**Background**

People who move cases and sacks by hand in warehouses and freight sheds bend and lift all day, and their lower backs suffer. Employers want a powered lumbar assist exoskeleton that a worker wears like a backpack. It helps the trunk to straighten against the thighs. The load stays in the wearer's hands, and nothing has to reach the ground.

**Goals**

- Each hip gives 18 N·m continuously and 42 N·m at peak, with a top speed of 360°/s.
- Each thigh can move 115° forward, 20° back, 40° outward and 30° inward.
- With the power off, or after a fault, the wearer can still walk.
- The supply is 36 V. One charge lasts 5 hours of mixed work, and the battery is changed without tools.
- One size fits most adults.

**Constraints**

- Mass: 5.8 kg with the battery.
- Size: at most 560 mm across the hips with the legs straight, and at most 140 mm behind the wearer's back, for aisles and vehicle cabs.
- A stumble can push a thigh sideways with 300 N where the device holds it.
- It works from −20 to 50 °C, in dust and occasional splashes.
- Fingers must not be caught at the powered joints.
- Volume is 200 a year. This is a premium product: mass and reliability come before price, but tooling must suit the volume.
- The maker is a small robotics firm with its own assembly, machining and electronics benches. Its usual suppliers cover castings, sheet metal, plastics, composites, gears, textiles, printed parts and surface treatment.

**Design reasoning**

**What one lift does to the frame**

1. **Turn the torque into forces.** I hold each thigh 297 mm below the hip axis, so 42 N·m presses it with 42/0.297 = 141 N. Both hips together pull the shoulders with 84/0.47 = about 180 N. The stumble is the harder case: 300 N × 0.297 m = 89 N·m tilts the hip bearing sideways.

2. **Put a motor at each hip.** One motor on the back with cables would slim the hips. On a 40 mm pulley radius, though, 42 N·m means 1,050 N in each cable, with friction that the wearer feels when the power is off. Two hip drives avoid that and let the legs move separately.

**Keeping the hips narrow**

3. **Motor and ratio.** 360°/s is 60 rpm. An outer-rotor motor of 0.8 N·m rated and 1.9 N·m peak, through 25:1 with a tenth lost, gives 18 and 42.7 N·m. One 5:1 stage would give under 10 N·m. Two planetary stages of 5:1 do it, with suns of 18 teeth, planets of 27 and one long ring of 72, module 0.7.

4. **Gears that start inside the stator.** The ring gear is 56 mm across and the stator's bore is 62, so the first stage lies within the motor and the second just outboard of it. Putting both stages outboard would add about 12 mm a side. That still passes the width limit, at 506 + 24 = 530 mm, but it moves the leg further from the wearer's own hip.

5. **Bearing and overload.** A 50 × 66 × 8 crossed roller bearing carries the crank. It takes about 200 N·m of tilt against the 89 needed. The ring gear sits in a tolerance ring that slips at 55 to 75 N·m, which limits what a knock can put on the teeth.

6. **No brake.** A brake would lock the leg in a fault. The power button opens the main switch with one pole and the drivers' enable line with the other, so the bridges open even while the motors are braking.

**A leg that can step sideways**

7. **A free hinge below the drive.** Hinging the whole drive would swing its mass with every step. I put the side hinge 71 mm from the hip axis, between crank and strut. It must pass 141 × 0.226 = 32 N·m fore and aft, so five fingers of the strut's root interlock with the crank on a 6 mm pin, in PTFE-lined bushes.

8. **Strut and cuff.** The strut is a 30 × 16 × 1.5 carbon fibre tube. The stumble bends it to about 100 MPa just past its bonded root. The thigh plate is a nylon honeycomb, deeper in front where the thigh pushes, and rocks 25° each way on a hub.

9. **Stops and fingers.** The crank meets polyurethane buffers 1° beyond its range of 25° back and 130° forward. A ring that turns with the crank closes the gap round these stops. The ends of the shell's slot are set to stay 25 mm from the hinge pin, so a finger isn't pinched there.

**A spine that fits behind the back**

10. **Two crossed tubes.** A U of 40 × 20 × 2.5 box tube joins the hips, and a 40 × 20 × 1.5 beam rises to the shoulders. At 180 N the beam sees about 70 MPa and bends 180 × 434³/(3 × 69,000 × 11,500) = 6 mm, so the strap anchors stand 9 mm off the shell. Welding would soften the 6061-T6 where 84 N·m crosses. A milled clamp, bonded and dowelled, keeps its temper.

11. **Battery in three layers.** Ten 3 Ah cells in series give 36 V and 108 Wh. Five rows in one layer need 5 × 19.4 = 97 mm of height, and there are 78 between the clamp and the power board. Layers of two, two and one row make a case 44 high and 62 deep. Two latches hold it, and sprung plungers push it out when both are drawn.

12. **Braking energy.** It returns to the cells. When they are full or below 0 °C, a chopper sends it to a 6.8 Ω resistor on the beam.

**Holding on to the wearer**

13. **Harness.** Shoulder straps pull the beam's head forward. A belt locates the hips, and a seat strap holds the drives down. The seat strap's 230 N a side goes through metal spacers into the motor cup, not into the plastic liner.

14. **Cables.** No power or signal lead crosses a moving joint. The output encoder sits on a fixed bridge over the crank and reads a magnet on the axis. Its lead runs over the finger guard to a clip on the waist tube. Only the hand controller hangs on a coiled cable.

**How each family is made, at 200 a year**

- Six large shells: moulded ABS from four aluminium moulds, 2.2 mm walls, painted. Thermoforming can't form the screw towers and lap joints inside. Holes that face across the mould's opening are drilled.
- Battery case and lid, dock, latches, controller, thigh plates and guards: powder-printed PA12, which needs no tools for pockets, ramps and honeycomb.
- Hip plates, cranks, bridges and strut roots: milled 7075. Clamp halves: milled 6061.
- Motor cups, mid plates, rotor hubs and output carriers: turned 7075 or 6061. The mid plate's stator seat, spigot and ring-gear bore are cut in one set-up, so that they line up.
- Suns and planets: hobbed 16MnCr5, case-hardened. Ring gear: broached 42CrMo4.
- Waist tube and beam: bent box tube.
- Nut plates, shoulder bracket and strap eyes: laser-cut.
- Bought: motors, bearings, strut tubes, cells, connectors, buckles and fasteners.
- Harness: cut and sewn webbing, cloth and foam.

**Order of assembly**

1. Bond the stator to the mid plate, then press in the ring gear, since its tolerance ring swells the hub.
2. Build the output stage in the hip plate, then add the first stage, mid plate, rotor, and cup with its encoder.
3. Add crank, finger guard, bridge and output encoder.
4. Fit the varnished boards and the resistor to the two tubes, then bond and clamp these. Add dock and wiring.
5. Screw on the body shell, bolt on the drives, and test while everything is open.
6. Fit liners, side covers and back shell, then the shoulder anchors with their straps already sewn on.
7. Pin on the finished legs, thread the harness and slide in the battery.

For service, the battery and the two shoulder anchors come off first, and then the back shell with its ten screws. Straps come away with their screwed eyes, and most pads are held by hook and loop.

**Check against the brief**

- 18 and 42 N·m: not shown. The sum has nothing spare at the rated torque, and its tenth of gear loss is a guess. That loss must be measured, and a stronger motor fitted if it's more. Whether the motors can hold it under closed shells at 50 °C is to be tested.
- 360°/s: to be tested at 1,500 motor rpm. Peak torque isn't available there: it needs 42 × 6.28 = 264 W at the leg, and each driver gets 36 × 7 = 252 W. The buyer must say if both are needed at once; the drivers would then need more current.
- Thigh movement: met at the joints, with 130° forward, 25° back, 45° out and 35° in (asked: 115, 20, 40 and 30). The side hinge lies below and outside the wearer's own hip, so the thigh's reach outward has to be worked out. A thigh can cross inward only when the other is out of its way.
- Walking unpowered: no brake locks the leg; the drag through 25:1 is to be tested. A shorted transistor would still brake its motor, so the motor leads need a cut-off, which isn't in the model yet.
- 36 V: met, 10 × 3.6 V. Five hours: to be tested; it allows 108/5 = 22 W on average.
- Battery change without tools: met, by two hand latches.
- One size for most adults: not shown. There are 368 mm between the liners and 356 inside the belt, with no width setting. On width alone I expect to leave out about one man in five and one woman in three. Back length and thigh girth must be checked too, and the buyer asked if that's enough.
- 5.8 kg: missed. My estimate is 6.7 kg, of which 4.8 is the back frame with drives, shells and upper harness. Before release 0.9 kg has to come out of these, and the parts that get thinner must be worked out again for the stumble and for peak torque. The model doesn't have this saving yet: it still has the heavier parts.
- 560 mm across the hips: met, 506 over the sensor blisters.
- 140 mm behind the back: met, 122 from lumbar pad to battery button.
- 300 N stumble: to be tested. I estimate 195 MPa in the waist tube's bends, against a yield of about 240. The side hinge's stops see about 345 MPa, against about 500 for 7075-T6.
- −20 to 50 °C: to be tested.
- Dust and splashes: to be tested. The crank's slot and the shell seams are open, so a film shields each driver, and all the boards are varnished, with their sockets masked.
- Fingers: not met yet. Guard and slot protect them at the crank, but with the leg back and out the strut's root passes close under the side cover's lip, in a notch 2.5 mm high. That lip must be cut back or guarded.
- 200 a year: feasible, but the moulds are a heavy outlay at this volume. One for each shell would make six, so I mould the left and right side covers together, and the two liners likewise. That makes it four, and aluminium moulds last long enough. Each pair fits the press that the back shell needs anyway; quotes are needed before the order.
- Price: not costed.
- Reliability: not shown. The fatigue life of gears, hinges and tubes must be calculated.

design.py (build123d, millimetres) builds the pieces and their assembly, and ends with product, the parts list, where each made piece names the folder of its shop programs. Its other words: bodies: what moves as one, the first standing still; joins: how the copies of a body hold; joints: a tree, each at 0 in the pose drawn; after: joints that move first; holds_by: the pair that keeps a setting, or hand, or load; stops: copies that meet at the end of a range; couples: gears, screws, belts and cables; followers: pushed along until they touch; springs: their two ends; cables: drawn only; order: each copy with the way it comes from, and how far; show: about six seconds of the product at work; stands: false if it is held, hung or bolted down; mounted: what a wall, door or bench holds; comes_out: pulls right out; slings: cloth or cord fast to two bodies; yearly: how many are made in a year; spec: the ratings, loads, sizes and flows of such a product; drives: what moves each axis; tolerances: datums, sizes and fits that matter, by piece. Part 1 of 5:

FILE: design.py
"""Powered lumbar exoskeleton. x forward, y to the wearer's left, z up; heights are measured from the hip axis."""

import functools
import math

from build123d import *


# ---------------------------------------------------------------- pose
HIP_Z = 393  # the hip axis over the lowest point of the thigh cuffs
FLEX = {"right": 8, "left": -9}  # forward from straight down
ADDUCT = {"right": 5, "left": -7}
ROCK = {"right": -11, "left": -11}
FLEX_RANGE, ADDUCT_RANGE, ROCK_RANGE = (-25, 130), (-45, 35), (-25, 25)  # the side hinge's stops lie beyond a thigh's own reach
SIDES = {"right": -1, "left": 1}

# ---------------------------------------------------------------- shells
WALL, LAP, LIP, LIP_HIGH, SEAM_GAP, BEVEL = 2.2, 4, 1.1, 1.2, 0.2, 3
COVES = dict(crease=1.5, rim=0.8, heel=3)  # the inside corners are rounded with half the wall or more: how far each round reaches along both walls
SIDE_GAP = 0.7  # covers and liners sit on the drives, so their seams and tongues take up what the bent waist tube strays
BACK_X, BODY_X, SIDE_Y, LINER_Y, FLAT_Y = -217, -127, 244, 184, 85
BACK_BEND, BODY_BEND = (115, 800, 15), (270, 600, 12)  # where the spine leaves the upright, radius, angle
BACK_PLAN = [(BACK_X, FLAT_Y), (-209, 125), (-184, 180), (-143, 221), (-100, 239), (-60, SIDE_Y)]
BODY_PLAN = [(BODY_X, FLAT_Y), (-121, 119.5), (-104, 149), (-78, 171), (-29, LINER_Y)]
# The outline, from the crown to the tip of a side arm. Each row: the crease (girth, z), the rim (girth, z, depth), the body side (girth, z).
HEAD_ROWS = [(0, 510, 0, 521, 14, 0, 511), (22, 510, 35, 521, 16, 33, 511), (44, 506, 65, 516, 22, 60, 507), (58, 494, 90, 497, 28, 84, 491),
             (63, 474, 99, 472, 30, 93, 471), (60, 454, 95, 446, 30, 89, 448), (49, 434, 78, 427, 26, 69, 429), (39, 414, 60, 410, 21, 50, 411), (35, 396, 54, 395, 20, 44, 396)]
SPINE_ROWS = [(38, 345, 54, 345, 19, 44, 345), (42, 275, 62, 275, 21, 44, 275), (47, 225, 67, 225, 20, 44, 225), (55, 175, 73, 175, 20, 48, 175),
              (62, 140, 80, 142, 19, 58, 142), (72, 114, 90, 121, 18, 72, 122), (FLAT_Y, 97, 103, 108, 17, FLAT_Y, 111)]
ARM_ROWS = [(105, 84, 120, 98, 15, 100, 101), (135, 72, 148, 87, 12, 118, 90), (170, 63, 179, 78, 10, 138, 79), (210, 58, 214, 71, 8, 158, 68),
            (250, 57, 252, 69, 7, 178, 61), (290, 58, 290, 70, 6, 205, 59), (331, 60, 331, 71, 6, 210, 58)]
TIP_ROWS = [(-28, 61, -25, 72, -16, 55), (-8, 59, -3, 70, -1, 54), (10, 51, 19, 62, 15, 50), (26, 37, 37, 47, 32, 39), (37, 19, 50, 27, 44, 22), (42, -3, 55, 0, 48, -1),
            (39, -25, 52, -27, 44, -24), (28, -42, 40, -47, 33, -41), (8, -49, 14, -58, 10, -51), (-25, -50, -25, -60, -13, -54)]  # x, z of the three
SKIRT = [(-45, -56, -51), (-50, -60, -54)]  # z of the lower edge's crease, rim and body side: at the back, and along the arms
SPLIT_GIRTH, LINER_GIRTH, LAP_TURN = 262, 188, (200, 250)
SHELL_SCREWS = [(33, 381), (184, 55), (184, 44), (130, -46), (193, -48)]  # girth and z, on each side
BOSS_D, BOSS_FLOOR, HEAD_SUNK, HEAD_WELL, DRAFT = 9.4, 2.5, 4, 6.2, 0.8
TOWER_D, TOWER_WALL, TOWER_TIP = 9.6, 1.5, (7.6, 14)  # the hollow towers that the screws go into, and the bosses on them
INLAY = dict(foot=123, waist=178, top=326, wide=66, narrow=18, thick=1.5, sunk=1)
INLAY_SKIN = INLAY["sunk"] - INLAY["thick"] - 0.05  # negative, since it stands proud of the shell's skin, on a film of glue
LAMP_Z, BUTTON_Z, LAMP_D, BUTTON_D = 17, -24, 22, 22  # the button takes the usual 22 panel hole
BLISTER = [(-152, 1, -0.6), (-138, 4, 1.2), (-120, 9.5, 3.4), (-100, 14.5, 5.6), (-80, 19, 7.6), (-59, 23, 9)]  # x, half height, crown
BLISTER_FOOT = dict(blend=3, run_out=14, lift=0.2, root=1.3)  # the round at its foot, the angle and height at which that runs out, and how deep the arches stand in the skin
PORT_Y, PORT_D, SCOOP_LONG, SLOPE = 244, 8, 27, 2  # SLOPE: the draft of the side covers' seam
SCOOP = [(17, 8.5), (15, 3), (4, 0.4)]  # ahead of the port: its round section's diameter and its depth, at the start, the middle and the end
PORT_TILT = 14  # outward, so that a drill clears the cover
TONGUES = [(-42, -14), (14, 48)]  # tuck under the back shell
SEAM_SCREW = dict(at=(-92, 225.5, 69.45), tilt=(9, 1.7), wall=2.45)  # on top of each side arm, through the liner into a lug of the cover; tilted inward and forward with the wall
HEAD_Z, HEAD_SOCKET, AERIAL = 470, (19, 30), (-14, 32)  # places on the head, to the right and up
STRAP_EYE = dict(at=(131, 69), tilt=37, lift=3, thick=3, neck=16, flat=8, bend=28, reach=26, pad=3.4, nut=7)  # its screw's girth and z on the body side; it is bent into the strap's line, so that it doesn't pry
CRANK_WAY = (-92, 92)  # the ends of the slot that the crank swings in: x of the rear one, and the front one's angle over the level
ROOT_WAY = dict(x=(-58, -36), high=2.5, slope=30, flank=45)  # a notch in the lip under each side cover, where the strut's root passes with the leg back and out
SEAT_EYE = dict(radius=28, spread=29, lead=14, thick=4, bar=5, slot=(4.5, 27), spacer=8, window=(-6, 8))  # a plate on each liner, screwed through it to the motor cup: its screws' circle and angle, and from the nearer one to its bar
BELT_SCREWS = [(y, z) for y in (-62, 62) for z in (-34, 6)]

# ---------------------------------------------------------------- frame
TUBE_WIDE, TUBE_DEEP, TUBE_FILLET = 40, 20, 0.5  # the fillet lies in the inside corners
WAIST_WALL, BEAM_WALL = 2.5, 1.5  # the drives twist the waist tube by one wall of its open ends
CROSS_X, WAIST_Y, WAIST_END, WAIST_BEND = -154, 213, -52, 65  # CROSS_X: where waist tube and spine beam touch
BEAM_FOOT, BEAM_TOP, BEAM_SUNK, BEAM_BEND = -36, 10, 27, 100  # top and depth are measured in the head's plane
BLOCK, BLOCK_DEEP, BLOCK_PITCH, GLUE_LINE = 72, 24, 56, (0.15, 0.3)  # the glue lines, at the tubes' sides and under them, take up the 0.3 that they may be over or under size (EN 755-8)
BLOCK_DOWELS = [(way * BLOCK_PITCH / 2, 0) for way in (-1, 1)]
TUBE_SCREWS = [(x, y) for x in (-14, 14) for y in (-10, 10)]
TUBE_DOWELS, DOWEL_SLIP = [(0, -10), (0, 10)], 4.1  # pressed into the hip plate, they slip into tube and nut plate
NUT_PLATE = dict(long=42, play=1, thick=6)  # play: on each side, in its tube
TAIL_X, BRACKET_Y, BRACKET_THICK = -74, -12, 5
CLIP_X, CLIP_HOLE = -66, 4.8  # a clip on top of each end of the waist tube holds the output encoder's lead
ANCHOR = dict(at=(40, -8), turn=9, span=28, reach=47, bar=8, thick=6, proud=9, post=7.6, edge=2, thread=9.5, groove=(3, 2, 7, 21))  # proud: the beam bends 6 forward at the peak; groove: width, depth, from, to
POST_HOLE, KEY_HOLE = 11, 10  # in the shells: round the posts, which move with the beam, and for the key to their screws
SPACER_HIGH, DRIVER_HIGH, BOARD_THICK, RIVET_NUT, RIVET_FLANGE = 5, 8, 1.6, 5, (8, 1)  # M3 blind rivet nuts carry the boards and the dock
POWER_BOARD, MAIN_BOARD, DRIVER_BOARD = (70, 80), (60, 70), (70, 76)
POWER_Z, MAIN_Z, DRIVER_X = 154, 240, -86
POWER_HOLES = [(x, y) for x in (-13, 13) for y in (-35, 35)]
MAIN_HOLES = [(x, y) for x in (-13, 13) for y in (-30, 30)]
DRIVER_HOLES = [(x, y) for x in (-8, 29) for y in (-13, 13)]
PLUGS = {  # the sockets on each board: x, y and the height at which the lead leaves its plug
    "power": dict(battery=(26, -28, 18), right=(26, -6, 18), left=(-26, -6, 18), link=(0, 26, 8), button=(-26, -30, 8), lamp=(-26, 14, 8), dump=(-10, 3, 17)),
    "main": dict(link=(0, -22, 8), right=(22, -16, 8), left=(-22, -16, 8), controller=(22, 16, 8), aerial=(-6, 20, 5), stop=(-22, -5, 8)),
    "driver": dict(supply=(-30, 0, 18), bus=(-30, 16, 8), port=(-30, -16, 8), motor=(12, 0, 4), rotor=(22, -32, 8), output=(22, 32, 8), thermistor=(13, -13, 8)),
    "key": dict(cord=(0, 28, 7), right=(12, -2, 7), left=(-12, -2, 7), display=(0, -28, 7)),
}

# ---------------------------------------------------------------- hip drive; w runs outward from the motor cup's floor
DRIVE_Y, DRIVE_TURN = LINER_Y + 5, 142.5  # the drive's own x points opposite the middle of the crank's sweep
MODULE, SUN_TEETH, PLANET_TEETH, RING_TEETH, BACKLASH = 0.7, 18, 27, 72, 0.05
STAGE = 1 + RING_TEETH / SUN_TEETH
ORBIT = MODULE * (SUN_TEETH + PLANET_TEETH) / 2
PLANET_ANGLES, PLANET_PIN, OUTPUT_PIN = (0, 120, 240), 5, 8
TIGHT, PRESSED = 0.01, 0.02  # what a bearing's seat, and the hole for a pin or bush, is under size
BEARINGS = {"3803": (17, 26, 7), "695": (5, 13, 4), "RA5008": (50, 66, 8)}
ROTOR_BEARING_W, GEAR_BEARING_W, OUTPUT_BEARING_W, OUTPUT_SHOULDERS = 1.8, 30.8, (31.8, 39.8), (53.5, 60.5)  # the shoulders that hold the crossed roller bearing's inner and outer ring
STATOR = dict(bore=62, outer=81, slots=36, low=12.5, stack=8, turns=2.5)
ROTOR = dict(bore=82, yoke=85, outer=88, foot=7.7, low=11.5, high=21.5)
CUP = dict(outer=92.2, inner=89.2, mouth=94, spigot=91, floor=1.5, plateau=7, boss=31, lip=22, pocket=41)
MID_W, PLATE_W, TAIL_W, CRANK_W, BRIDGE_W, CAP_W = (23.5, 29), (29, 41), WAIST_Y + TUBE_DEEP / 2 - DRIVE_Y, (41.4, 48.4), (48.8, 51.8), SIDE_Y - DRIVE_Y
FIRST_W, CARRIER_W, CHEEK_W, SECOND_W, FLANGE_W, SHIM = (11.3, 15.3), (15.6, 18.6), (19, 22), (22.25, 30.25), 30.5, 0.2
SUN_W, SECOND_SUN_W, SUN_STUB, SPLINE_BORE, SUN_STEP = (6.2, FIRST_W[1]), (CARRIER_W[0], 30.3), 4.5, 11.6, 13.2
RING_D, RING_W, RING_COLLAR, RING_BOLT, HIP_DISC = 56, (FIRST_W[0], 30.2), 59, 37.5, 41.5
SLIP_RING = (57.2, 13, 25)  # outside, from and to. It holds the ring gear by friction, and lets it slip at 55 to 75 N m, before a knock can hurt the teeth
RING_BOLTS, RING_SEAT, RING_WELL = [(RING_BOLT, 22.5 + 45 * k) for k in range(8)], 38, 6
CUP_SCREWS, CUP_SCREW_W, LINER_SCREWS = (60, 180, 300), sum(MID_W) / 2, [(22.8, way * 60) for way in (-1, 1)]
SEAT_SCREWS = [(SEAT_EYE["radius"], 180 + way * SEAT_EYE["spread"]) for way in (-1, 0, 1)]  # each side uses the middle one and a neighbour
LEAD_R, LEAD_SLOT = 38.5, (12, 4)  # the motor's leads leave through a groove in the mid plate: where it starts, its width and depth
BRIDGE_SCREWS, BRIDGE_DOWELS, BRIDGE_SEAT = [(RING_BOLT, a) for a in (-33.75, 0, 33.75)], [(RING_BOLT, a) for a in (-45, 45)], 46.3
DOWEL_D, BRIDGE_SLIP = 4, 4.02  # bridge and crank lift off their dowels
POST_ANGLES, CARRIER_D = [a + 60 for a in PLANET_ANGLES], 48  # the output carrier's posts stand between its planets
CHEEK_SCREWS, CRANK_BOLTS = [(16, a) for a in POST_ANGLES], [(21, a + way * 17) for a in POST_ANGLES for way in (-1, 1)]
CRANK_DOWEL, CRANK_BORE, CRANK_HUB = (21.5, 139), 19, OUTPUT_SHOULDERS[0] / 2
SENSOR_R, SENSOR_THICK, SENSOR_W, MAGNET_W = 16.5, 1, 1, (3, 49.8)
CAP_D, CAP_SCREWS = 43, [(SENSOR_R, 60 + 120 * k) for k in range(3)]
SENSOR_SCREWS = [(SENSOR_R, 120 * k) for k in range(3)]
BUFFER, OVERRUN, BUFFER_TRAVEL = (10, 7), 1, 7  # diameter and length; degrees from the range's end to the buffer, and on to the metal behind it

# ---------------------------------------------------------------- legs; x runs down the strut, y along the hinge pin, z outward
HINGE_R, HINGE_W, PIN_D, KNUCKLE, STOP_FACE = 71, 34, 6, 10.2, 7.8
STRUT_WIDE, STRUT_DEEP, STRUT_CORNER, STRUT_WALL, STRUT_X = 30, 16, 4, 1.5, (12, 236)
FLUTES = dict(first=68, pitch=33, count=5, long=26, wide=3.5, deep=0.3)  # moulded into both narrow faces of the strut
FINGER, FINGER_GAP, FINGER_PLAY, THRUST, LUG, STOP_PAD = 3.2, 3.5, 0.3, 0.5, 4.4, 3.5  # the fingers run clear of each other, and a washer inside each of the crank's lugs takes the thrust
CRANK_HALF = STRUT_WIDE / 2 + 0.05 + THRUST + LUG
ROOT_PLUG, ROOT_SCREW, FOOT_PLUG, FOOT_END, FOOT_ROUND, PIVOT_X = 34, 22, 33, 7, 26, 226
PIVOT_SCREWS, HUB_D, HUB_PAD, ROCK_PIN, ROCK_PIN_D = [(8, 60 + 120 * k) for k in range(3)], 24, 46, 17, 5
PLATE = dict(inner=96, outer=108, wing=113, high=86, back=-32, front=66, cell=20, rim=2.4, floor=1.4, slots=(-18, 57))  # the front wing, which the thigh bends, is deeper than the rest
RIBS, FLOORED = {-32: 1.4, 2: 4.6, 24: 2, 40: 1.4}, (2, 52)  # the ribs' thickness from so many degrees forward of the hub on, and where the cells have a floor
THIGH_DEEP = STRUT_DEEP / 2 + 1.2 + PLATE["outer"]  # from the strut's middle to the thigh's axis

# ---------------------------------------------------------------- battery and controller
BATTERY_Z, FACE, FACE_CORNER, FACE_X, GRIP = 67, (170, 56), 9, -219, (54, 68, 12)
CASE, CASE_WALL, CELL_PITCH, CELL_LONG = (156, 44, 62), 1.8, 19.4, 65
CELLS = [(0, -0.5), (0, 0.5), (1, 0.5), (1, -0.5), (2, -0.5)]  # layer and row, in the order of the series
CASE_SCREWS, PLUG_AT, PLUG_EARS, PLUG_BODY = [(x, y) for x in (-73, 73) for y in (-16, 16)], (45, 10), [(-17, 0), (17, 0)], (22, 8)
DOCK_PLAY, DOCK_FUNNEL, OVER_PUSH, FLOAT = 0.4, (2.5, 5), 1, 1  # the funnel's flare and depth; the pack goes OVER_PUSH past its latches; the plug floats so far each way
KEY_RIB, CATCH, CATCH_RAMP = (28, 3, 2.5), (4.5, 6.4, 14), 30  # rib: x, width, height; a latch's pocket: depth, length, width; the ramp that leads to it
EJECTORS, EJECTOR = [(58, -8), (-58, -8)], dict(outer=9, wire=0.9, coils=5, fitted=12, free=19, travel=5, head=(11, 2), stem=4.5)  # sprung plungers push the pack out past its latches
LATCH_DEEP, LATCH_SPOT, LATCH_SPRING = (3.2, 9.6, 11.4), 0.4, (-6, 11)  # seat: top, floor, bottom; where the spring lies
LATCH_GIRTH, LATCH_TRAVEL, LATCH_POST, LATCH_SCREWS = 97, 5.5, (9.5, 12.5), [(x, y) for x in (-5, 6) for y in (-12.5, 12.5)]
HANDSET, HANDSET_SPLIT, HANDSET_KEY, HANDSET_WINDOW = (50, 100, 33), 24, (14, 16), -20  # key: along, up
KEY_BOARD, KEY_HOLES, HANDSET_SCREWS = (42, 70), [(x, y) for x in (-16, 16) for y in (-30, 30)], [(x, y) for x in (-18, 18) for y in (-42, 42)]

# ---------------------------------------------------------------- harness; y is measured to the wearer's side
WEB, PAD, BELT, MESH, CUSHION, CLOTH = 1.5, 9, 6, 3, 7, 1  # thicknesses; a pad is foam under a face of cloth
NARROW, WIDE, BAR = 25, 38, 4  # webbing, and the bars that it goes round
LAYER, SEWN, FOLD = WEB + 0.1, 1.5, 1.52 * WEB  # from one layer of webbing to the next; a box-stitched lap, in widths; the tightest fold
STRAP_END, LOCK_PITCH, LOCK_LIP = 42, 10, (10, 14)  # from the bar of a ladder lock: the free end, the fixed bar, and the lip that grips
SHOULDER = [((-101, 52, 380), 62, 0, (-1, 0.1, 0.35)), ((-58, 80, 500), 66, 80, (-0.45, 0.15, 0.85)), ((48, 122, 558), 66, 70, (0.1, 0.22, 1)),
            ((121, 138, 552), 66, 42, (0.93, 0.1, 0.37)), ((177, 140, 417), 62, 150, (1, 0.1, -0.05)), ((173, 142, 330), 56, 0, None)]  # corner, width, radius, facing
LIFT_WAY = [(16, 6, (-0.63, 0.08, 0.78)), ((-117, 84, 514), 15, (-0.3, 0.55, 0.78))]  # the lead from the anchor, then a corner; each with its radius and facing
LIFT_LANDS, LIFT_LOCK, PAD_BAND = 0.5, 0.6, 0.72  # shares of a run: where the webbing meets the pad, its ladder lock, and the band across it
EYE_TAB, SIDE_RUN = 56, 154  # from the strap eye's bar: to the ladder lock, and to the corner under the arm
CHEST_Z = 362
BELT_FRONT, BELT_Z, BELT_END = 132, 84, 0.34  # it rises from the frame to close over the hip bones; the pad's ends, as a share of the front runs
BELT_CORNERS = [(78, BELT_Z, 56, 25), (44, 40, 64, 50), (-10, 100, 100)]  # at the front (y), the side (x) and the back: z, width, radius
BELT_TAILS, TAIL_END, TAIL_CLIP = {"left": 60, "right": 50}, -168, (22, 16)  # along the belt; the right one then hangs down, and ends in a clip (height, grip)
LUMBAR = (160, 96)  # the pad over the screws' heads
SEAT_PLAN, SEAT_HIGH, SEAT_Z = [(-100, 145), (-141, 70)], 80, -142
SEAT_LOCK, SEAT_START, SEAT_SEWN, SEAT_TAIL = 72, 45, 0.62, (-3, 4, -35)  # from the seat eye's bar: the ladder lock, and the wide strap's end; where the adjuster ends on it; how its tail hangs
SEAT_TAB = {"right": ((22, -141), (12, -155), (-106, -143, -165)), "left": ((37, -140), (32, -153), (-123, 128, -164))}  # start and fold on the sling, the buckle's bar
SEAT_LINK = {"right": ((-81, -175, -210), (298, 99.1), 16, 8), "left": ((-109, 151, -209), (284, 97.8), 4, 5)}  # a corner; the line of the thigh strap that it is sewn to, and where it crosses that strap's edges
LINK_LONG = 194  # both are cut alike, and set at their buckles
CUSHION_HIGH = 112
COIL, COIL_WAY, GROMMET = dict(wire=5, radius=7.5, turns=35), [(-151, -63, 517), (-104, -82, 539), (-40, -96, 549)], 6

CORE = {2: 1.6, 2.5: 2.05, 3: 2.5, 4: 3.3, 5: 4.2}  # tap drills
CLEAR = {2: 2.4, 2.5: 2.9, 3: 3.4, 4: 4.5, 5: 5.5}
PITCH = {2: 0.4, 2.5: 0.45, 3: 0.5, 4: 0.7, 5: 0.8}
SINK = 9.1  # takes a countersunk M4


# ================================================================ helpers
def polar(radius, angle):
    return radius * math.cos(math.radians(angle)), radius * math.sin(math.radians(angle))


def smooth(rows, knots):
    """A curve through the rows: gives the row at any value between the first and last knot."""
    steps = [b - a for a, b in zip(knots, knots[1:])]
    rates = [[(v - u) / h for u, v in zip(a, b)] for a, b, h in zip(rows, rows[1:], steps)]
    slopes = [rates[0], *([(p * k + q * h) / (h + k) for p, q in zip(a, b)] for a, b, h, k in zip(rates, rates[1:], steps, steps[1:])), rates[-1]]

    def row(at):
        k = max(min(sum(knot <= at for knot in knots) - 1, len(steps) - 1), 0)
        h, t = steps[k], (at - knots[k]) / steps[k]
        return [(1 + 2 * t) * (1 - t) ** 2 * a + t * (1 - t) ** 2 * h * p + t * t * (3 - 2 * t) * b + t * t * (t - 1) * h * q for a, b, p, q in zip(rows[k], rows[k + 1], slopes[k], slopes[k + 1])]
    return row


def lean(z, bend):
    """How far forward the spine has come at height z, and its slope there."""
    start, radius, angle = bend
    turn = math.asin(min(max(z - start, 0) / radius, math.sin(math.radians(angle))))
    return radius * (1 - math.cos(turn)) + max(z - start - radius * math.sin(turn), 0) * math.tan(turn), turn


@functools.cache
def plan_curve(back):
    return Edge.make_spline([Vector(*p) for p in (BACK_PLAN if back else BODY_PLAN)], [Vector(0, 1), Vector(1, 0)])


def skin(girth, z, depth=0.0, back=True):
    """A point of the outer (or body-side) skin, by its distance round the waist from the middle, and the way into the shell there."""
    curve, (shift, turn) = plan_curve(back), lean(z, BACK_BEND if back else BODY_BEND)
    run = abs(girth) - FLAT_Y
    if run <= 1e-6 or z > 200:
        at, way = Vector((curve @ 0).X, abs(girth)), Vector(0, 1)
    elif run < curve.length:
        at, way = curve @ (run / curve.length), curve % (run / curve.length)
    else:
        at, way = curve @ 1 + Vector(run - curve.length, 0), Vector(1, 0)
    side = math.copysign(1, girth)
    level = Vector(way.Y, -way.X * side)
    inward = Vector(level.X, level.Y, -math.tan(turn) * level.X).normalized()
    return Vector(at.X + shift, at.Y * side, z) + level * depth, inward * (1 if back else -1)


def girth_at(x, back=True):
    """The girth at which the straight end of a side arm reaches x."""
    return FLAT_Y + plan_curve(back).length + x - (plan_curve(back) @ 1).X


def on_skin(girth, z, sunk=0.0, back=True):
    """A plane on the skin: its z points out of the shell, its y up."""
    at, inward = skin(girth, z, back=back)
    return Plane(at + inward * sunk, x_dir=inward.cross(Vector(0, 0, 1)), z_dir=-inward)


def cove(before, corner, after, reach):
    """The start, the middle and the end of the round in an inside corner."""
    start, end = (corner + (point - corner).normalized() * reach for point in (before, after))
    return start, (start + corner * 2 + end) / 4, end


@functools.cache
def outline():
    """The left half of the shell's edge in five runs (head, spine, arm top, tip, skirt). Each station has the corners of the profiles, and the rim's place and directions."""
    arm_end = (girth_at(BACK_PLAN[-1][0]), ARM_ROWS[-1][1], girth_at(BACK_PLAN[-1][0]), *ARM_ROWS[-1][3:5], girth_at(BODY_PLAN[-1][0], False), ARM_ROWS[-1][6])
    tip = [(girth_at(a), b, girth_at(c), d, arm_end[4], girth_at(e, False), f) for a, b, c, d, e, f in TIP_ROWS]
    under = lambda r, f: (r[0], SKIRT[0][0] + f * (SKIRT[1][0] - SKIRT[0][0]), r[0], SKIRT[0][1] + f * (SKIRT[1][1] - SKIRT[0][1]), arm_end[4], r[5], SKIRT[0][2] + f * (SKIRT[1][2] - SKIRT[0][2]))
    crown = HEAD_ROWS[1]
    rows = [(-crown[0], crown[1], -crown[2], *crown[3:5], -crown[5], crown[6]), *HEAD_ROWS, *SPINE_ROWS, *ARM_ROWS[:-1], arm_end, *tip, under(arm_end, 1)]
    knots = [0]
    for a, b in zip(rows, rows[1:]):
        knots.append(knots[-1] + math.dist(a[2:4], b[2:4]))
    curve, ends = smooth(rows, knots), [1]
    for more in (len(HEAD_ROWS) - 1, len(SPINE_ROWS), len(ARM_ROWS), len(TIP_ROWS) + 1):
        ends.append(ends[-1] + more)
    runs = [[curve(knots[a] + (knots[b] - knots[a]) * k / n) for k in range(n + 1)] for a, b, n in zip(ends, ends[1:], (16, 20, 16, 20))]
    runs.append([under(r, math.sin(min((r[0] - FLAT_Y) / 120, 1) * math.pi / 2) ** 2) for r in runs[2][::-1]])
    stations = [r for run in runs for r in run[:-1]] + [runs[-1][-1]]
    spots = [(skin(r[0], r[1]), skin(*r[2:5])[0], skin(r[5], r[6], back=False)) for r in stations]
    corners = []
    for k, ((crease, into), rim, (edge, out_of)) in enumerate(spots):
        before, after = spots[max(k - 1, 0)], spots[min(k + 1, len(spots) - 1)]
        ways = [(after[0][0] - before[0][0]), after[1] - before[1], after[2][0] - before[2][0]]
        if k in (0, len(spots) - 1):
            ways = [Vector(0, 1 if k == 0 else -1, 0)] * 3
        heel = edge + (out_of - out_of.cross(ways[2]).normalized()) * BEVEL
        facing = lambda way, a, b: way.cross(b - a).normalized()
        mitre = lambda a, b, thin=WALL: (a * (WALL - a.dot(b) * thin) + b * (thin - a.dot(b) * WALL)) / (1 - a.dot(b) ** 2)
        share = math.sin(min(max((stations[k][2] - LAP_TURN[0]) / (LAP_TURN[1] - LAP_TURN[0]), 0), 1) * math.pi / 2) ** 2
        draw = (Vector(1 - share, 0, 0) + skin(*stations[k][2:4])[1] * share).normalized()  # the lap joint runs the way that the moulds open
        wall = ways[1].cross(draw).normalized()
        seam = lambda run, deep: rim + draw * (LAP + run) + wall * deep
        chamfered, bevelled = facing(ways[0], crease, rim), facing(ways[2], heel, edge)
        outer = [crease, rim, seam(0, -0.15), seam(0, LIP - 0.15), rim + mitre(facing(ways[1], crease, rim), wall, LIP), crease + mitre(into, chamfered)]
        inner = [edge, heel, seam(SEAM_GAP, -0.15), seam(SEAM_GAP, LIP + 0.1), seam(-LIP_HIGH, LIP + 0.2), seam(-LIP_HIGH, 2 * LIP + 0.1), seam(1, 2 * LIP + 0.25),
                 heel + mitre(facing(ways[2], rim, heel), bevelled), edge + mitre(out_of, bevelled)]
        middle = [(outer[0] + outer[-1]) / 2, (outer[1] + outer[-2]) / 2, seam(0, LIP), (inner[1] + inner[-2]) / 2, (inner[0] + inner[-1]) / 2]
        side = inner[-2] - inner[-3]
        foot = inner[-2] + side * ((inner[-1] - inner[-2]).dot(out_of) / side.dot(out_of))  # where the side wall would meet the floor without its bevel
        outer[-2:] = [*cove(*outer[-3:], COVES["rim"]), *cove(*outer[-2:], outer[-1] + ways[0].cross(into), COVES["crease"])]
        inner[-2:] = cove(inner[-3], foot, foot + out_of.cross(ways[2]), COVES["heel"])
        corners.append(dict(outer=outer, inner=inner, middle=middle, girth=stations[k][0], seam=seam(0, 0), draw=draw, wall=wall))
    cuts = [sum(len(run) - 1 for run in runs[:k]) for k in range(len(runs) + 1)]
    return [corners[a:b + 1] for a, b in zip(cuts, cuts[1:])]


def rail(points):
    return Edge.make_line(*points) if len(points) == 2 else Edge.make_spline(points, parameters=list(range(len(points))))


def sheet_between(a, b):
    return Face.make_surface_from_curves(rail(a), rail(b))


def hull(runs, rounds=()):
    """A profile run round the outline and its mirror image, and closed by the skin on both faces. rounds: which of its points are the middle of a round."""
    other = lambda points: [Vector(p.X, -p.Y, p.Z) for p in points]
    loops = []
    for corner in range(len(runs[0][0])):
        head, spine, top, tip, skirt = ([profile[corner] for profile in run] for run in runs)
        loops.append([other(head[:0:-1]) + head, spine, top, tip, skirt, [skirt[-1], *other(skirt[-1:])], other(spine), other(top), other(tip), other(skirt)])
    faces = [sheet_between(a, b) for k in range(len(loops) - 1) if k not in rounds and k + 1 not in rounds for a, b in zip(loops[k], loops[k + 1])]
    faces += [face for k in rounds for face in Shell.make_loft([Wire([rail(run) for run in loop]) for loop in loops[k - 1:k + 2]]).faces()]
    for head, spine, top, tip, skirt, hem, spine2, top2, tip2, skirt2 in (loops[0], loops[-1]):
        faces += [sheet_between(spine, spine2), sheet_between(top, skirt[::-1]), sheet_between(top2, skirt2[::-1])]
        faces += [Face(Wire([rail(run), rail([run[-1], run[0]])])) for run in (head, tip, tip2) if len(run) > 2]
        faces.append(Face(Wire.make_polygon([top[0], *hem, top2[0]])))
    return Solid(Shell(faces)).fix()


@functools.cache
def shell_blank(profile):
    """The "outer" or the "inner" shell in one piece, or all that lies within the "middle" of their walls."""
    return hull([[station[profile] for station in run] for run in outline()], {"outer": (5, 8), "inner": (8,), "middle": ()}[profile])


def circle_of(places, turn=0):
    return [polar(radius, angle + turn) for radius, angle in places]


def rod(d, low, high, at=((0, 0),), plane=Plane.XY, mode=Mode.ADD):
    """Cylinders from low to high over the plane, in the part that is being built."""
    add([Solid.make_cylinder(d / 2, high - low, Plane(plane.from_local_coords((x, y, low)), plane.x_dir, plane.z_dir)) for x, y in at], mode=mode)


def hole(d, low, high, at=((0, 0),), plane=Plane.XY):
    rod(d, low, high, at, plane, Mode.SUBTRACT)


def slab(xs, ys, zs, plane=Plane.XY, mode=Mode.ADD):
    """A block between the given sizes, in the part that is being built."""
    (x0, x1), (y0, y1), (z0, z1) = sorted(xs), sorted(ys), sorted(zs)
    add(Solid.make_box(x1 - x0, y1 - y0, z1 - z0, Plane(plane.from_local_coords((x0, y0, z0)), plane.x_dir, plane.z_dir)), mode=mode)


def pocket(xs, ys, zs, plane=Plane.XY):
    slab(xs, ys, zs, plane, Mode.SUBTRACT)


def funnel(d_low, d_high, low, high, at=((0, 0),), plane=Plane.XY):
    """Countersinks, lead-ins and drill points."""
    add([Solid.make_cone(d_low / 2, d_high / 2, high - low, Plane(plane.from_local_coords((x, y, low)), plane.x_dir, plane.z_dir)) for x, y in at], mode=Mode.SUBTRACT)


def drafted(d, start, end, plane, at=(0, 0), angle=DRAFT):
    """A boss or a core pin: d across at start, and widening toward end."""
    grown, (low, high) = d + 2 * abs(end - start) * math.tan(math.radians(angle)), sorted((start, end))
    ends = (d, grown) if start < end else (grown, d)
    return Solid.make_cone(ends[0] / 2, ends[1] / 2, high - low, Plane(plane.from_local_coords((*at, low)), plane.x_dir, plane.z_dir))


def oblong(d, start, end, plane, down, angle=DRAFT):
    """The same, drawn out downward."""
    with BuildPart() as part:
        for z in (start, end):
            with BuildSketch(plane.offset(z)), Locations((0, -down / 2)):
                SlotCenterToCenter(down, d + 2 * abs(z - start) * math.tan(math.radians(angle)), 90)
        loft(ruled=True)
    return part.part


def blind_thread(size, depth, at=((0, 0),), plane=Plane.XY):
    """Tapped holes that go down from the plane, drilled three pitches deeper."""
    end = -depth - 3 * PITCH[size]
    hole(size, -depth, 1, at, plane)
    hole(CORE[size], end, 0, at, plane)
    funnel(0, CORE[size], end - 0.3 * CORE[size], end, at, plane)


def drawn(points, plane=Plane.XY, corner=0.0):
    """A sketch of one polygon, with its corners rounded."""
    with BuildSketch(plane) as sketch:
        area = sum(a[0] * b[1] - a[1] * b[0] for a, b in zip(points, [*points[1:], points[0]]))
        Polygon(*(points if area > 0 else points[::-1]), align=None)
        if corner:
            fillet(sketch.vertices(), corner)
    return sketch.sketch


def turned(profile):
    """Revolves (diameter, z) corners about z, in the part that is being built."""
    revolve(drawn([(d / 2, z) for d, z in profile], Plane.XZ), Axis.Z)


def octagon(wide, high, corner):
    x, y = wide / 2, high / 2
    return [(x, y - corner), (x - corner, y), (corner - x, y), (-x, y - corner), (-x, corner - y), (corner - x, -y), (x - corner, -y), (x, corner - y)]


def rounded(wide, high, corner, plane=Plane.XY):
    with BuildSketch(plane) as sketch:
        RectangleRounded(wide, high, corner)
    return sketch.sketch


def hexagon(flats, plane=Plane.XY):
    return drawn([polar(flats / math.sqrt(3), 60 * k) for k in range(6)], plane)


def flank(teeth, radius, thin):
    """Half the angle that an involute tooth of 20 degrees covers at this radius."""
    pitch = MODULE * teeth / 2
    base = pitch * math.cos(math.radians(20))
    involute = lambda r: math.tan(math.acos(base / max(r, base))) - math.acos(base / max(r, base))
    return math.degrees(math.pi / 2 / teeth - thin / 2 / pitch + involute(pitch) - involute(radius))


def tooth_corners(teeth, root, tip, thin):
    """For each tooth, the points up its one flank and down the other; a tooth lies on x."""
    start = max(root, MODULE * teeth / 2 * math.cos(math.radians(20)))
    radii = [root] * (start > root + 0.05) + [start, (start + tip) / 2, tip]
    return [[[polar(r, 360 * k / teeth + way * flank(teeth, r, thin)) for r in radii[::-way]] for way in (-1, 1)] for k in range(teeth)]


def gear_outline(teeth, root, tip, thin, plane):
    flanks = [side for tooth in tooth_corners(teeth, root, tip, thin) for side in tooth]
    edges = []
    for k, (side, following) in enumerate(zip(flanks, [*flanks[1:], flanks[0]])):
        arc, line = (side[-3:], side[:-2]) if k % 2 == 0 else (side[:3], side[2:])
        middle = (Vector(*side[-1]) + Vector(*following[0])).normalized() * math.hypot(*side[-1])
        edges += [Edge.make_three_point_arc(*arc), Edge.make_three_point_arc(side[-1], middle, following[0])] + ([Edge.make_line(*line)] if len(line) == 2 else [])
    return plane * Face(Wire(edges))


def spur(teeth, plane=Plane.XY):
    return gear_outline(teeth, MODULE * (teeth / 2 - 1.25), MODULE * (teeth / 2 + 1), BACKLASH, plane)


RING_FORM = (RING_TEETH, MODULE * (RING_TEETH / 2 - 0.95), MODULE * (RING_TEETH / 2 + 1.25), -BACKLASH)
SPLINE_FORM = (SUN_TEETH, MODULE * SUN_TEETH / 2 * math.cos(math.radians(20)), MODULE * (SUN_TEETH / 2 + 1) + 0.03, -0.02)  # takes the sun's own teeth
STEP_FORM = (*SPLINE_FORM[:2], SUN_STEP / 2 + 0.03, SPLINE_FORM[3])  # takes them where their tips are turned down


def one_solid(part):
    return max(part.solids(), key=lambda solid: solid.volume)


# ================================================================ where things are
def hand(side):
    """1 on the right, -1 on the left: a hip's own y points up on the right and down on the left."""
    return -SIDES[side]


def hip(side):
    return Location(Plane((0, SIDES[side] * DRIVE_Y, 0), (1, 0, 0), (0, SIDES[side], 0)))


def drive(side):
    return hip(side) * Rot(0, 0, hand(side) * DRIVE_TURN)


def geared(side, stages):
    """The angle, from the ring gear, of the output carrier (0), the first carrier (1) or the rotor (2)."""
    return hand(side) * (FLEX[side] - 90 - DRIVE_TURN) * STAGE ** stages


def spun(side, stages):
    return drive(side) * Rot(0, 0, geared(side, stages))


def planets(side, stages, w):
    return [spun(side, stages) * Pos(*polar(ORBIT, a), w) * Rot(0, 0, a - (geared(side, stages) + a) * RING_TEETH / PLANET_TEETH) for a in PLANET_ANGLES]


def strut(side):
    return spun(side, 0) * Pos(HINGE_R, 0, HINGE_W) * Rot(0, ADDUCT[side], 0)


def cuff(side):
    """At the thigh's axis: x along the thigh, y forward, z outward."""
    return strut(side) * Pos(PIVOT_X, 0, -THIGH_DEEP) * Rot(0, 0, hand(side) * ROCK[side] + 180 * (side == "left"))


def facing_back(x, y=0, z=0):
    return Plane((x, y, z), (0, -1, 0), (-1, 0, 0))


HEAD = on_skin(0, HEAD_Z)
BRACKET_SUNK = BEAM_SUNK - TUBE_DEEP / 2 - BRACKET_THICK
BATTERY = facing_back(FACE_X + 2, 0, BATTERY_Z)


def anchor(side):
    return Location(HEAD) * Pos(hand(side) * ANCHOR["at"][0], ANCHOR["at"][1]) * Rot(0, 0, ANCHOR["turn"] if side == "right" else 180 - ANCHOR["turn"])


ANCHOR_FEET = [(0, -ANCHOR["span"]), (0, ANCHOR["span"])]
HEAD_FEET = [tuple(HEAD.to_local_coords((anchor(side) * Pos(*foot)).position))[:2] for side in SIDES for foot in ANCHOR_FEET]


def shell_seat(girth, z):
    """Under the head of a shell screw; all of them lie the way that the moulds open."""
    at, inward = skin(girth, z)
    return facing_back(at.X + HEAD_SUNK + HEAD_WELL / 2 * math.tan(math.acos(inward.X)), at.Y, z)


SHELL_SEATS = [shell_seat(way * girth, z) for way in (-1, 1) for girth, z in SHELL_SCREWS]
PAIR_PITCH = SHELL_SCREWS[1][1] - SHELL_SCREWS[2][1]


def shell_wells(d, start, angle=DRAFT):
    """Round the screws' heads; the pair on each side shares an oblong one."""
    seats = [(seat, k % len(SHELL_SCREWS)) for k, seat in enumerate(SHELL_SEATS)]
    return [oblong(d, start, 14, seat, PAIR_PITCH, angle) if k == 1 else drafted(d, start, 14, seat, angle=angle) for seat, k in seats if k != 2]


def latch(side):
    return Location(on_skin(SIDES[side] * LATCH_GIRTH, BATTERY_Z)) * Rot(0, 0, 180 * (side == "left"))


def driver(side):
    """On the inner wall of the waist tube: x forward, z toward the wearer."""
    return Location(Plane((DRIVER_X, SIDES[side] * (WAIST_Y - TUBE_DEEP / 2), 0), (1, 0, 0), (0, -SIDES[side], 0)))


# ================================================================ shells
def side_seam(way, outer=True):
    """A point of the seam behind a side cover or a hip liner, and the ways along the seam and ahead of it."""
    at, inward = skin(way * SPLIT_GIRTH, 0)[0], Vector(*polar(1, -way * (90 + SLOPE)))
    if not outer:
        at += inward * (ARM_ROWS[-3][4] + LAP)
        inward = (skin(way * LINER_GIRTH, 0, back=False)[0] - at).normalized()
    return at, inward, Vector(-inward.Y, inward.X, 0) * way


def side_room(way, gap, outer=True):
    """All that lies ahead of that seam."""
    at, inward, ahead = side_seam(way, outer)
    corners = [at + ahead * gap + inward * a + ahead * b for a, b in ((-50, 0), (130, 0), (320, 260), (-50, 260))]
    return Solid.extrude(Face(Wire.make_polygon([p - Vector(0, 0, 90) for p in corners])), (0, 0, 200))


def skin_y(x):
    low, high = FLAT_Y, girth_at(0)
    for _ in range(30):
        low, high = ((low + high) / 2, high) if skin((low + high) / 2, 0)[0].X < x else (low, (low + high) / 2)
    return skin(low, 0)[0].Y


def port_plane(way, x=BLISTER[-1][0]):
    """Across a side cover's blister."""
    return Plane((x, way * PORT_Y, 0), (0, 0, 1), (*polar(1, way * PORT_TILT), 0))


def blister_arch(half, crown, sunk):
    """Half of a blister's section, from its crown down: the start, middle and end of the round at its foot, and the toe."""
    blend, run_out, lift, root = BLISTER_FOOT.values()
    rise, level = crown + sunk + root, min(lift - sunk, crown - root / 4)
    radius, centre_out = (half ** 2 + rise ** 2) / (2 * rise), level + polar(blend, run_out)[0]
    lean = math.degrees(math.acos((centre_out - crown + radius) / (radius + blend)))
    foot = [Vector(polar(radius + blend, lean)[1], centre_out) - Vector(*polar(blend, 90 - a)) for a in (lean, (lean + run_out) / 2, run_out)]
    return *foot, Vector(foot[-1].X + (level + sunk + root) / math.tan(math.radians(run_out)), -sunk - root)


def blister(way, rows, sunk=0):
    """A loft of arches that stand on the side arm's skin, or on a face sunk under it; the last one leans with the port."""
    arches = []
    for x, half, crown in rows:
        spot = lambda out, z: Vector(x - (skin_y(x) + out - PORT_Y) * math.tan(math.radians(PORT_TILT)) * (x == rows[-1][0]), way * (skin_y(x) + out), z)
        upper, lower = ([spot(p.Y, up * p.X) for p in blister_arch(half, crown, sunk)] for up in (1, -1))
        arches.append(Wire([Edge.make_three_point_arc(lower[0], spot(crown, 0), upper[0]), Edge.make_three_point_arc(*upper[:3]), Edge.make_line(*upper[2:]),
                            Edge.make_line(upper[3], lower[3]), Edge.make_line(lower[3], lower[2]), Edge.make_three_point_arc(*lower[2::-1])]))
    return Solid.make_loft(arches)


@functools.cache
def outer_blank():
    return shell_blank("outer").fuse(*(blister(way, BLISTER) for way in (-1, 1)))


def inlay_shape(grow, low, high):
    """The inlay's outline on the spine's curve, from low to high under the skin."""
    start, radius, _ = BACK_BEND
    foot, waist, top, wide, narrow = (INLAY[k] for k in ("foot", "waist", "top", "wide", "narrow"))
    with BuildPart() as shape:
        with BuildSketch(facing_back(BACK_X - 5)) as figure:
            half = [(wide / 2 + 2, foot), (narrow / 2, waist), (narrow / 2, top)]
            Polygon(*half, *[(-x, z) for x, z in half[::-1]], align=None)
            for z, r in ((foot, 7), (waist, 40), (top, narrow / 2 - 0.5)):
                fillet(figure.vertices().filter_by(lambda v: abs(v.Y - z) < 0.01), r)
            if grow:
                offset(amount=grow)
        extrude(amount=-50)
        axis = Plane((BACK_X + radius, 0, start), (0, 0, 1), (0, 1, 0))
        rod(2 * (radius - low), -50, 50, plane=axis, mode=Mode.INTERSECT)
        hole(2 * (radius - high), -50, 50, plane=axis)
    return shape.part


def battery_outline(grow, plane):
    return drawn(octagon(FACE[0] + 2 * grow, FACE[1] + 2 * grow, FACE_CORNER + 0.6 * grow), plane, 2)


SPRUE_HOLE = 8  # where a sprue is drilled out, under a cover or pad
SPRUES = dict(back=on_skin(0, INLAY["foot"] + 22, INLAY["sunk"]), body=on_skin(0, 150, back=False), liner=Plane((-20, -LINER_Y, 18), (1, 0, 0), (0, 1, 0)))
HEAD_HOLES = [(POST_HOLE, HEAD_FEET), (9.2, [HEAD_SOCKET]), (6.5, [AERIAL])]


@functools.cache
def back_shell_moulding():
    back, latches = facing_back(BACK_X), [Plane(latch(side)) for side in SIDES]
    with BuildPart() as pads:
        add(shell_wells(BOSS_D, -BOSS_FLOOR, 2))
        for plane in latches:
            slab((-10.5, 13.5), (-16, 16), (-LATCH_DEEP[0], 0), plane)
        add(shell_blank("middle"), mode=Mode.INTERSECT)
    with BuildPart() as openings:
        add([side_room(way, -SIDE_GAP) for way in (-1, 1)])
        add(shell_wells(HEAD_WELL, 0))
        for seat in SHELL_SEATS:
            rod(CLEAR[3], -BOSS_FLOOR - 1, 0, plane=seat)
        for plane in latches:
            slab((-14, LATCH_POST[1] + 0.3), (-7.3, 7.3), (-4, 2), plane)
            rod(2.5, -4, 0, LATCH_SCREWS, plane)
            rod(4.8, -LATCH_SPOT, 1, LATCH_SCREWS, plane)
        add(inlay_shape(0.3, -1, INLAY["sunk"]))
        extrude(battery_outline(0.7, BATTERY.offset(3)), -7)
        rod(LAMP_D + 0.2, -4, 1, [(0, LAMP_Z)], back)
        rod(BUTTON_D + 0.3, -4, 1, [(0, BUTTON_Z)], back)
    return one_solid(outer_blank().fuse(*pads.part.solids()).cut(openings.part))


def make_back_shell():
    with BuildPart() as shell:
        add(back_shell_moulding())
        for d, places in HEAD_HOLES:
            hole(d, -4, 1, places, HEAD)
        hole(SPRUE_HOLE, -4, 1, plane=SPRUES["back"])
    return shell.part


def tongue_outline():
    """The right cover's, in plan; it starts with the two corners of its end."""
    spot = lambda run, deep: tuple(skin(-SPLIT_GIRTH - run, 0, deep)[0])[:2]
    x, y = spot(-9, WALL + SIDE_GAP)
    return [(x, y + 2), (x, y), spot(-1.6, WALL + SIDE_GAP), spot(-0.6, 1.4), spot(9, 1.4), spot(1, WALL + SIDE_GAP + 1.8)]


def seam_seat(side):
    """Under the head of a seam screw."""
    (x, y, z), (inward, forward) = SEAM_SCREW["at"], SEAM_SCREW["tilt"]
    return Plane(Pos(x, SIDES[side] * y, z) * Rot(SIDES[side] * inward, forward, 0))


def seam_lug():
    """The right cover's."""
    seat, top = seam_seat("right"), -SEAM_SCREW["wall"]
    with BuildPart() as lug:
        extrude(drawn([(3.5, top), (-4, top), (-9.5, -3.2), (-11.5, -8.8), (3.5, -6.3)], Plane(seat.origin, seat.y_dir, seat.x_dir)), 4, both=True)
        extrude(drawn([(-2.5, 4), (2.5, 4), (2.8, -12), (-2.8, -12)], seat), -10, mode=Mode.INTERSECT)
    return lug.part


def root_way():
    """The notch in the right cover's lip; it ends square to the wall, and widens toward the seam."""
    (rear, front), high, slope, flank = ROOT_WAY.values()
    rim_y, rim_z = ARM_ROWS[-1][4] - SIDE_Y, SKIRT[1][1]

    def section(run, under):
        wider, top, low = run * math.tan(math.radians(flank)), rim_z + high + run * math.tan(math.radians(slope)), rim_z - under
        return drawn([(rear - wider, low), (front + wider, low), (front + wider, top), (rear - wider, top)], Plane.XZ.offset(-rim_y - run)).wire()
    return Solid.make_loft([section(-2, 2), section(LAP + 1, 3)], True)

@functools.cache
def cover_moulding():
    axis, skin_w, face = Plane(hip("right")), CAP_W, BLISTER[-1][0]
    scoop = lambda wall, start, end: Solid.make_loft([Pos(0, deep - d / 2, 0) * Wire.make_circle(d / 2 + wall, port_plane(-1, face + x)) for x, (d, deep) in zip((start, SCOOP_LONG / 2, end), SCOOP)])
    with BuildPart() as cover:
        add(outer_blank())
        add(side_room(-1, 0), mode=Mode.INTERSECT)
        for low, high in TONGUES:
            extrude(drawn(tongue_outline(), Plane.XY.offset(low)), high - low)
        add(seam_lug())
        add(blister(-1, [(-124, 7.5, 0.4), *((x, half - 1, crown - WALL) for x, half, crown in BLISTER[-3:-1]), (face - 2.5, 21, 6.5)], WALL), mode=Mode.SUBTRACT)
        add(scoop(1.8, -2.5, SCOOP_LONG + 1.5).split(Plane((0, 1 - SIDE_Y, 0), z_dir=(0, -1, 0)), Keep.BOTTOM))
        add(scoop(0, 0, SCOOP_LONG), mode=Mode.SUBTRACT)
        add(root_way(), mode=Mode.SUBTRACT)
        hole(CAP_D - 2.5, skin_w - 4, skin_w + 1, plane=axis)
        for _, angle in CAP_SCREWS:  # lugs that the cap clamps on the bridge
            extrude(rounded(9.5, 6, 2.9, Plane(hip("right") * Rot(0, 0, angle) * Pos(SENSOR_R + 1.75, 0, BRIDGE_W[1]))), skin_w - BRIDGE_W[1] - 0.01)
        hole(CLEAR[2.5], BRIDGE_W[1] - 1, skin_w + 1, circle_of(CAP_SCREWS), axis)
    return one_solid(cover.part)


@functools.cache
def make_right_side_cover():
    with BuildPart() as cover:
        add(cover_moulding())
        hole(PORT_D + 0.2, -3, 1, plane=port_plane(-1))
        hole(1.7, -9, 0, plane=seam_seat("right"))
    return cover.part


def make_left_side_cover():
    with BuildPart() as cover:
        add(mirror(make_right_side_cover(), Plane.XZ, mode=Mode.PRIVATE))
    return cover.part


def tower_rib(seat):
    """From a screw's tower to the nearest wall."""
    way = Vector(0, math.copysign(1, seat.origin.Y), 0) if seat.origin.Z > BODY_BEND[0] else Vector(0, 0, 1)
    section = lambda deep, thick: Plane(seat.origin + Vector(deep, 0, 0), way, (1, 0, 0)) * Wire.make_polygon([(0, -thick / 2), (40, -thick / 2), (40, thick / 2), (0, thick / 2)])
    return Solid.make_loft([section(22, 1.1), section(125, 3.1)], True)


def pillar(seat, d, down, start):
    """From start ahead of a screw's seat to beyond the body side, widening; it reaches down from the screw's axis."""
    return oblong(d, -start, -130, seat, down) if down else drafted(d, -start, -130, seat)


TOWERS = [(SHELL_SEATS[first + k], *reach) for first in (0, len(SHELL_SCREWS)) for k, reach in {0: (0, 0), 1: (PAIR_PITCH, PAIR_PITCH), 3: (14, 2), 4: (14, 2)}.items()]  # seat; how far tower and core reach down


def tower_core(seat, down):
    return pillar(seat, TOWER_D - 2 * TOWER_WALL, down, BOSS_FLOOR + TOWER_TIP[1] + 2)


def strap_eye(way):
    """At its screw, on the body side; y points up along the strap, z away from the wearer."""
    plane = on_skin(way * STRAP_EYE["at"][0], STRAP_EYE["at"][1], back=False)
    return Plane(Location(Plane(plane.origin, -plane.x_dir, -plane.z_dir)) * Rot(0, 0, way * STRAP_EYE["tilt"]))


def eye_leg():
    """The bent part of a strap eye, from the end of its bend; the inner radius is one thickness."""
    thick = STRAP_EYE["thick"]
    return Pos(0, STRAP_EYE["flat"], -thick) * Rot(-STRAP_EYE["bend"], 0, 0) * Pos(0, 0, thick)


def eye_seat(way):
    return Location(strap_eye(way).offset(-STRAP_EYE["lift"] - STRAP_EYE["thick"]))


def eye_bar(way):
    return Plane(eye_seat(way) * eye_leg() * Pos(0, STRAP_EYE["reach"], STRAP_EYE["thick"] / 2))


def key_hole(foot):
    """On the body side, where the key goes in to an anchor's screw."""
    start = HEAD.from_local_coords((*foot, 0))
    _, y, z = next(p for d in range(40, 70) if (p := start - HEAD.z_dir * d).X > skin(0, p.Z, back=False)[0].X - WALL)
    return facing_back(skin(0, z, back=False)[0].X, y, z)


@functools.cache
def body_shell_moulding():
    front = facing_back(BODY_X)
    with BuildPart() as towers:
        add([pillar(seat, TOWER_D, down, BOSS_FLOOR + TOWER_TIP[1]) for seat, down, _ in TOWERS])
        add([drafted(TOWER_TIP[0], -BOSS_FLOOR, -BOSS_FLOOR - TOWER_TIP[1], seat) for seat in SHELL_SEATS])
        add([tower_rib(seat) for seat, *_ in TOWERS if seat.origin.Z > 0])
        add(shell_blank("middle"), mode=Mode.INTERSECT)
        rod(16, 1, BODY_X - CROSS_X - BLOCK_DEEP, BLOCK_BOLTS, front)
        add([drafted(9.6, 8, 1, front, at, 2) for at in BELT_SCREWS])
        add([drafted(20, STRAP_EYE["pad"], 1, strap_eye(way), angle=55) for way in (-1, 1)])
    with BuildPart() as openings:
        add([side_room(way, -SIDE_GAP, False) for way in (-1, 1)])
        for seat in SHELL_SEATS:
            rod(4, -BOSS_FLOOR - 5, 0, plane=seat)
            add(drafted(3.6, -BOSS_FLOOR - TOWER_TIP[1], -BOSS_FLOOR - 5, seat))
        add([tower_core(seat, down) for seat, _, down in TOWERS])
        rod(CLEAR[5], -1, 5, BLOCK_BOLTS, front)
        rod(5, -1, 9, BELT_SCREWS, front)
        for foot in HEAD_FEET:
            rod(KEY_HOLE, -6, 6, plane=key_hole(foot))
    return one_solid(shell_blank("inner").fuse(*towers.part.solids()).cut(openings.part))


def make_body_shell():
    with BuildPart() as shell:
        add(body_shell_moulding())
        for way in (-1, 1):
            hole(STRAP_EYE["nut"], -1, 4, plane=strap_eye(way))
        hole(SPRUE_HOLE, -4, 1, plane=SPRUES["body"])
    return shell.part


def eye_faces():
    """The flat round the screw, and the leg with its slot."""
    neck, reach, half = STRAP_EYE["neck"] / 2, STRAP_EYE["reach"], NARROW / 2 + 5
    with BuildSketch() as foot:
        Circle(neck)
        Rectangle(2 * neck, STRAP_EYE["flat"], align=(Align.CENTER, Align.MIN))
        Circle(CLEAR[5] / 2, mode=Mode.SUBTRACT)
    with BuildSketch() as leg:
        side = [(neck, 0), (neck, 4), (half, reach - 11), (half, reach + BAR / 2)]
        Polygon(*side, *[(-x, y) for x, y in side[::-1]], align=None)
        fillet(leg.vertices().filter_by(lambda v: v.Y > 1), 4)
        with Locations((0, reach - BAR / 2 - 2.25)):
            RectangleRounded(NARROW + 2, 4.5, 1, mode=Mode.SUBTRACT)
    return foot.sketch, leg.sketch


def make_strap_eye():
    (foot, leg), thick, flat, neck = eye_faces(), STRAP_EYE["thick"], STRAP_EYE["flat"], STRAP_EYE["neck"] / 2
    with BuildPart() as eye:
        extrude(foot, thick)
        revolve(drawn([(-neck, 0), (neck, 0), (neck, thick), (-neck, thick)], Plane.XZ.offset(-flat)), Axis((0, flat, -thick), (-1, 0, 0)), STRAP_EYE["bend"])
        extrude(eye_leg() * leg, thick)
    return eye.part


def crank_slot():
    """In the right liner's rim, for crank and hinge; it widens toward the seam. With the crank on a flattened buffer, each end is still 25 from the hinge pin (ISO 13854, a finger)."""
    rear, front = CRANK_WAY
    fan = lambda more: [(0, 0), (rear - more, -30), (rear - more, -90), *(polar(100 + more, -90 + (front + more + 90) * k / 5) for k in range(6))]
    return Solid.make_loft([drawn(fan(more), Plane(hip("right")).offset(HINGE_W - KNUCKLE - 2 + w)).wire() for w, more in ((0, 0), (60, 4))], True)


EYE_HOLES = [(-SEAT_EYE["lead"] - run, 0) for run in (0, math.dist(*circle_of(SEAT_SCREWS[:2])))]


def seat_eye(side):
    """In the middle of a seat eye's bar: x along the seat strap, z toward the wearer."""
    near, far = ((drive(side) * Pos(x, hand(side) * y, LINER_Y - DRIVE_Y - SEAT_EYE["thick"] / 2)).position for x, y in circle_of(SEAT_SCREWS[:2]))
    return Plane(near + (near - far).normalized() * SEAT_EYE["lead"], near - far, (0, -SIDES[side], 0))


def seat_eye_blank():
    bar, (gap, wide), thick = SEAT_EYE["bar"], SEAT_EYE["slot"], SEAT_EYE["thick"]
    half = [(bar / 2, wide / 2 + 4), (-bar / 2 - gap - 3, wide / 2 + 4), (EYE_HOLES[1][0] - 7, 5.5)]
    with BuildPart() as eye:
        extrude(drawn([*half, *[(x, -y) for x, y in half[::-1]]], corner=4), thick / 2, both=True)
        extrude(rounded(gap, wide, 1, Plane((-(bar + gap) / 2, 0, 0))), thick, both=True, mode=Mode.SUBTRACT)
    return eye.part


def make_seat_eye():
    top = SEAT_EYE["thick"] / 2
    with BuildPart() as eye:
        add(seat_eye_blank())
        hole(CLEAR[4], -top, top, EYE_HOLES)
        funnel(CLEAR[4], SINK, top - (SINK - CLEAR[4]) / 2, top, EYE_HOLES)
    return eye.part


@functools.cache
def liner_moulding():
    axis, inside, eye, (start, end) = Plane(drive("right")), LINER_Y - DRIVE_Y, seat_eye("right").offset(-SEAT_EYE["thick"] / 2), SEAT_EYE["window"]
    with BuildPart() as liner:
        add(shell_blank("inner"))
        add(side_room(-1, 0, False), mode=Mode.INTERSECT)
        add([drafted(8.4, 0, inside + 1, axis, at, 2) for at in circle_of(LINER_SCREWS)])
        hole(CLEAR[3], inside - 1, 1, circle_of(LINER_SCREWS), axis)
        funnel(6.9, CLEAR[3], inside, inside + 1.85, circle_of(LINER_SCREWS), axis)
        add(crank_slot(), mode=Mode.SUBTRACT)
        hole(22, inside + WALL - 0.7, inside + WALL + 1, plane=axis)  # room for the rotor encoder's socket
        add([drafted(SEAT_EYE["spacer"] + 3.6, inside, -1, eye, at, 2) for at in EYE_HOLES])
        hole(SEAT_EYE["spacer"] + 0.5, inside - 1, 1, EYE_HOLES, eye)
        extrude(rounded(end - start, SEAT_EYE["slot"][1] + 1, 2, Plane(Location(eye) * Pos((start + end) / 2, 0))), WALL + 0.5, both=True, mode=Mode.SUBTRACT)  # the webbing passes behind the eye's bar
    return one_solid(liner.part)


def make_right_hip_liner():
    with BuildPart() as liner:
        add(liner_moulding())
        hole(SPRUE_HOLE, -4, 1, plane=SPRUES["liner"])
        hole(2.5, -4, 1, plane=seam_seat("right"))
    return liner.part


def make_left_hip_liner():
    with BuildPart() as liner:
        add(mirror(make_right_hip_liner(), Plane.XZ, mode=Mode.PRIVATE))
    return liner.part


def make_spine_inlay():
    with BuildPart() as inlay:
        add(inlay_shape(0, INLAY_SKIN, INLAY_SKIN + INLAY["thick"]))
    return inlay.part


LENS_SOCKET = (5.1, -3)  # for the lamp: diameter and floor
LENS = [(LENS_SOCKET[0], -11), (9, -11), (9, -WALL - 1.5), (26, -WALL - 1.5), (26, -WALL), (LAMP_D, -WALL), (LAMP_D, 0), (LAMP_D - 1, 0.5), (0, 0.5), (0, LENS_SOCKET[1]), LENS_SOCKET]


def make_lamp_lens():
    with BuildPart() as lens:
        turned(LENS)
    return lens.part


CAP = [(0, 1.5), (22, 1.5), (22, 0), (CAP_D, 0), (CAP_D, 3), (CAP_D - 4, 5), (27, 5), (25, 6), (0, 6)]
CAP_SEAT, CAP_WELL = 2, 5


def make_hip_cap():
    with BuildPart() as cap:
        turned(CAP)
        hole(CLEAR[2.5], -1, 7, circle_of(CAP_SCREWS))
        hole(CAP_WELL, CAP_SEAT, 7, circle_of(CAP_SCREWS))
    return cap.part


# ================================================================ frame
def box_section(plane, wall):
    """The tubes' section; its x lies in the plane of the bends."""
    with BuildSketch(plane) as section:
        RectangleRounded(TUBE_DEEP, TUBE_WIDE, wall + TUBE_FILLET)
        RectangleRounded(TUBE_DEEP - 2 * wall, TUBE_WIDE - 2 * wall, TUBE_FILLET, mode=Mode.SUBTRACT)
    return section.sketch


WAIST_X = CROSS_X - TUBE_DEEP / 2
WAIST_PATH = [(WAIST_END, -WAIST_Y, 0), (WAIST_X, -WAIST_Y, 0), (WAIST_X, WAIST_Y, 0), (WAIST_END, WAIST_Y, 0)]


def tail(side):
    """On the outer wall of the waist tube, in the middle of its screws."""
    return hip(side) * Pos(TAIL_X, 0, TAIL_W)


def lead_clip_seat(side):
    return Plane((CLIP_X, SIDES[side] * WAIST_Y, TUBE_WIDE / 2))
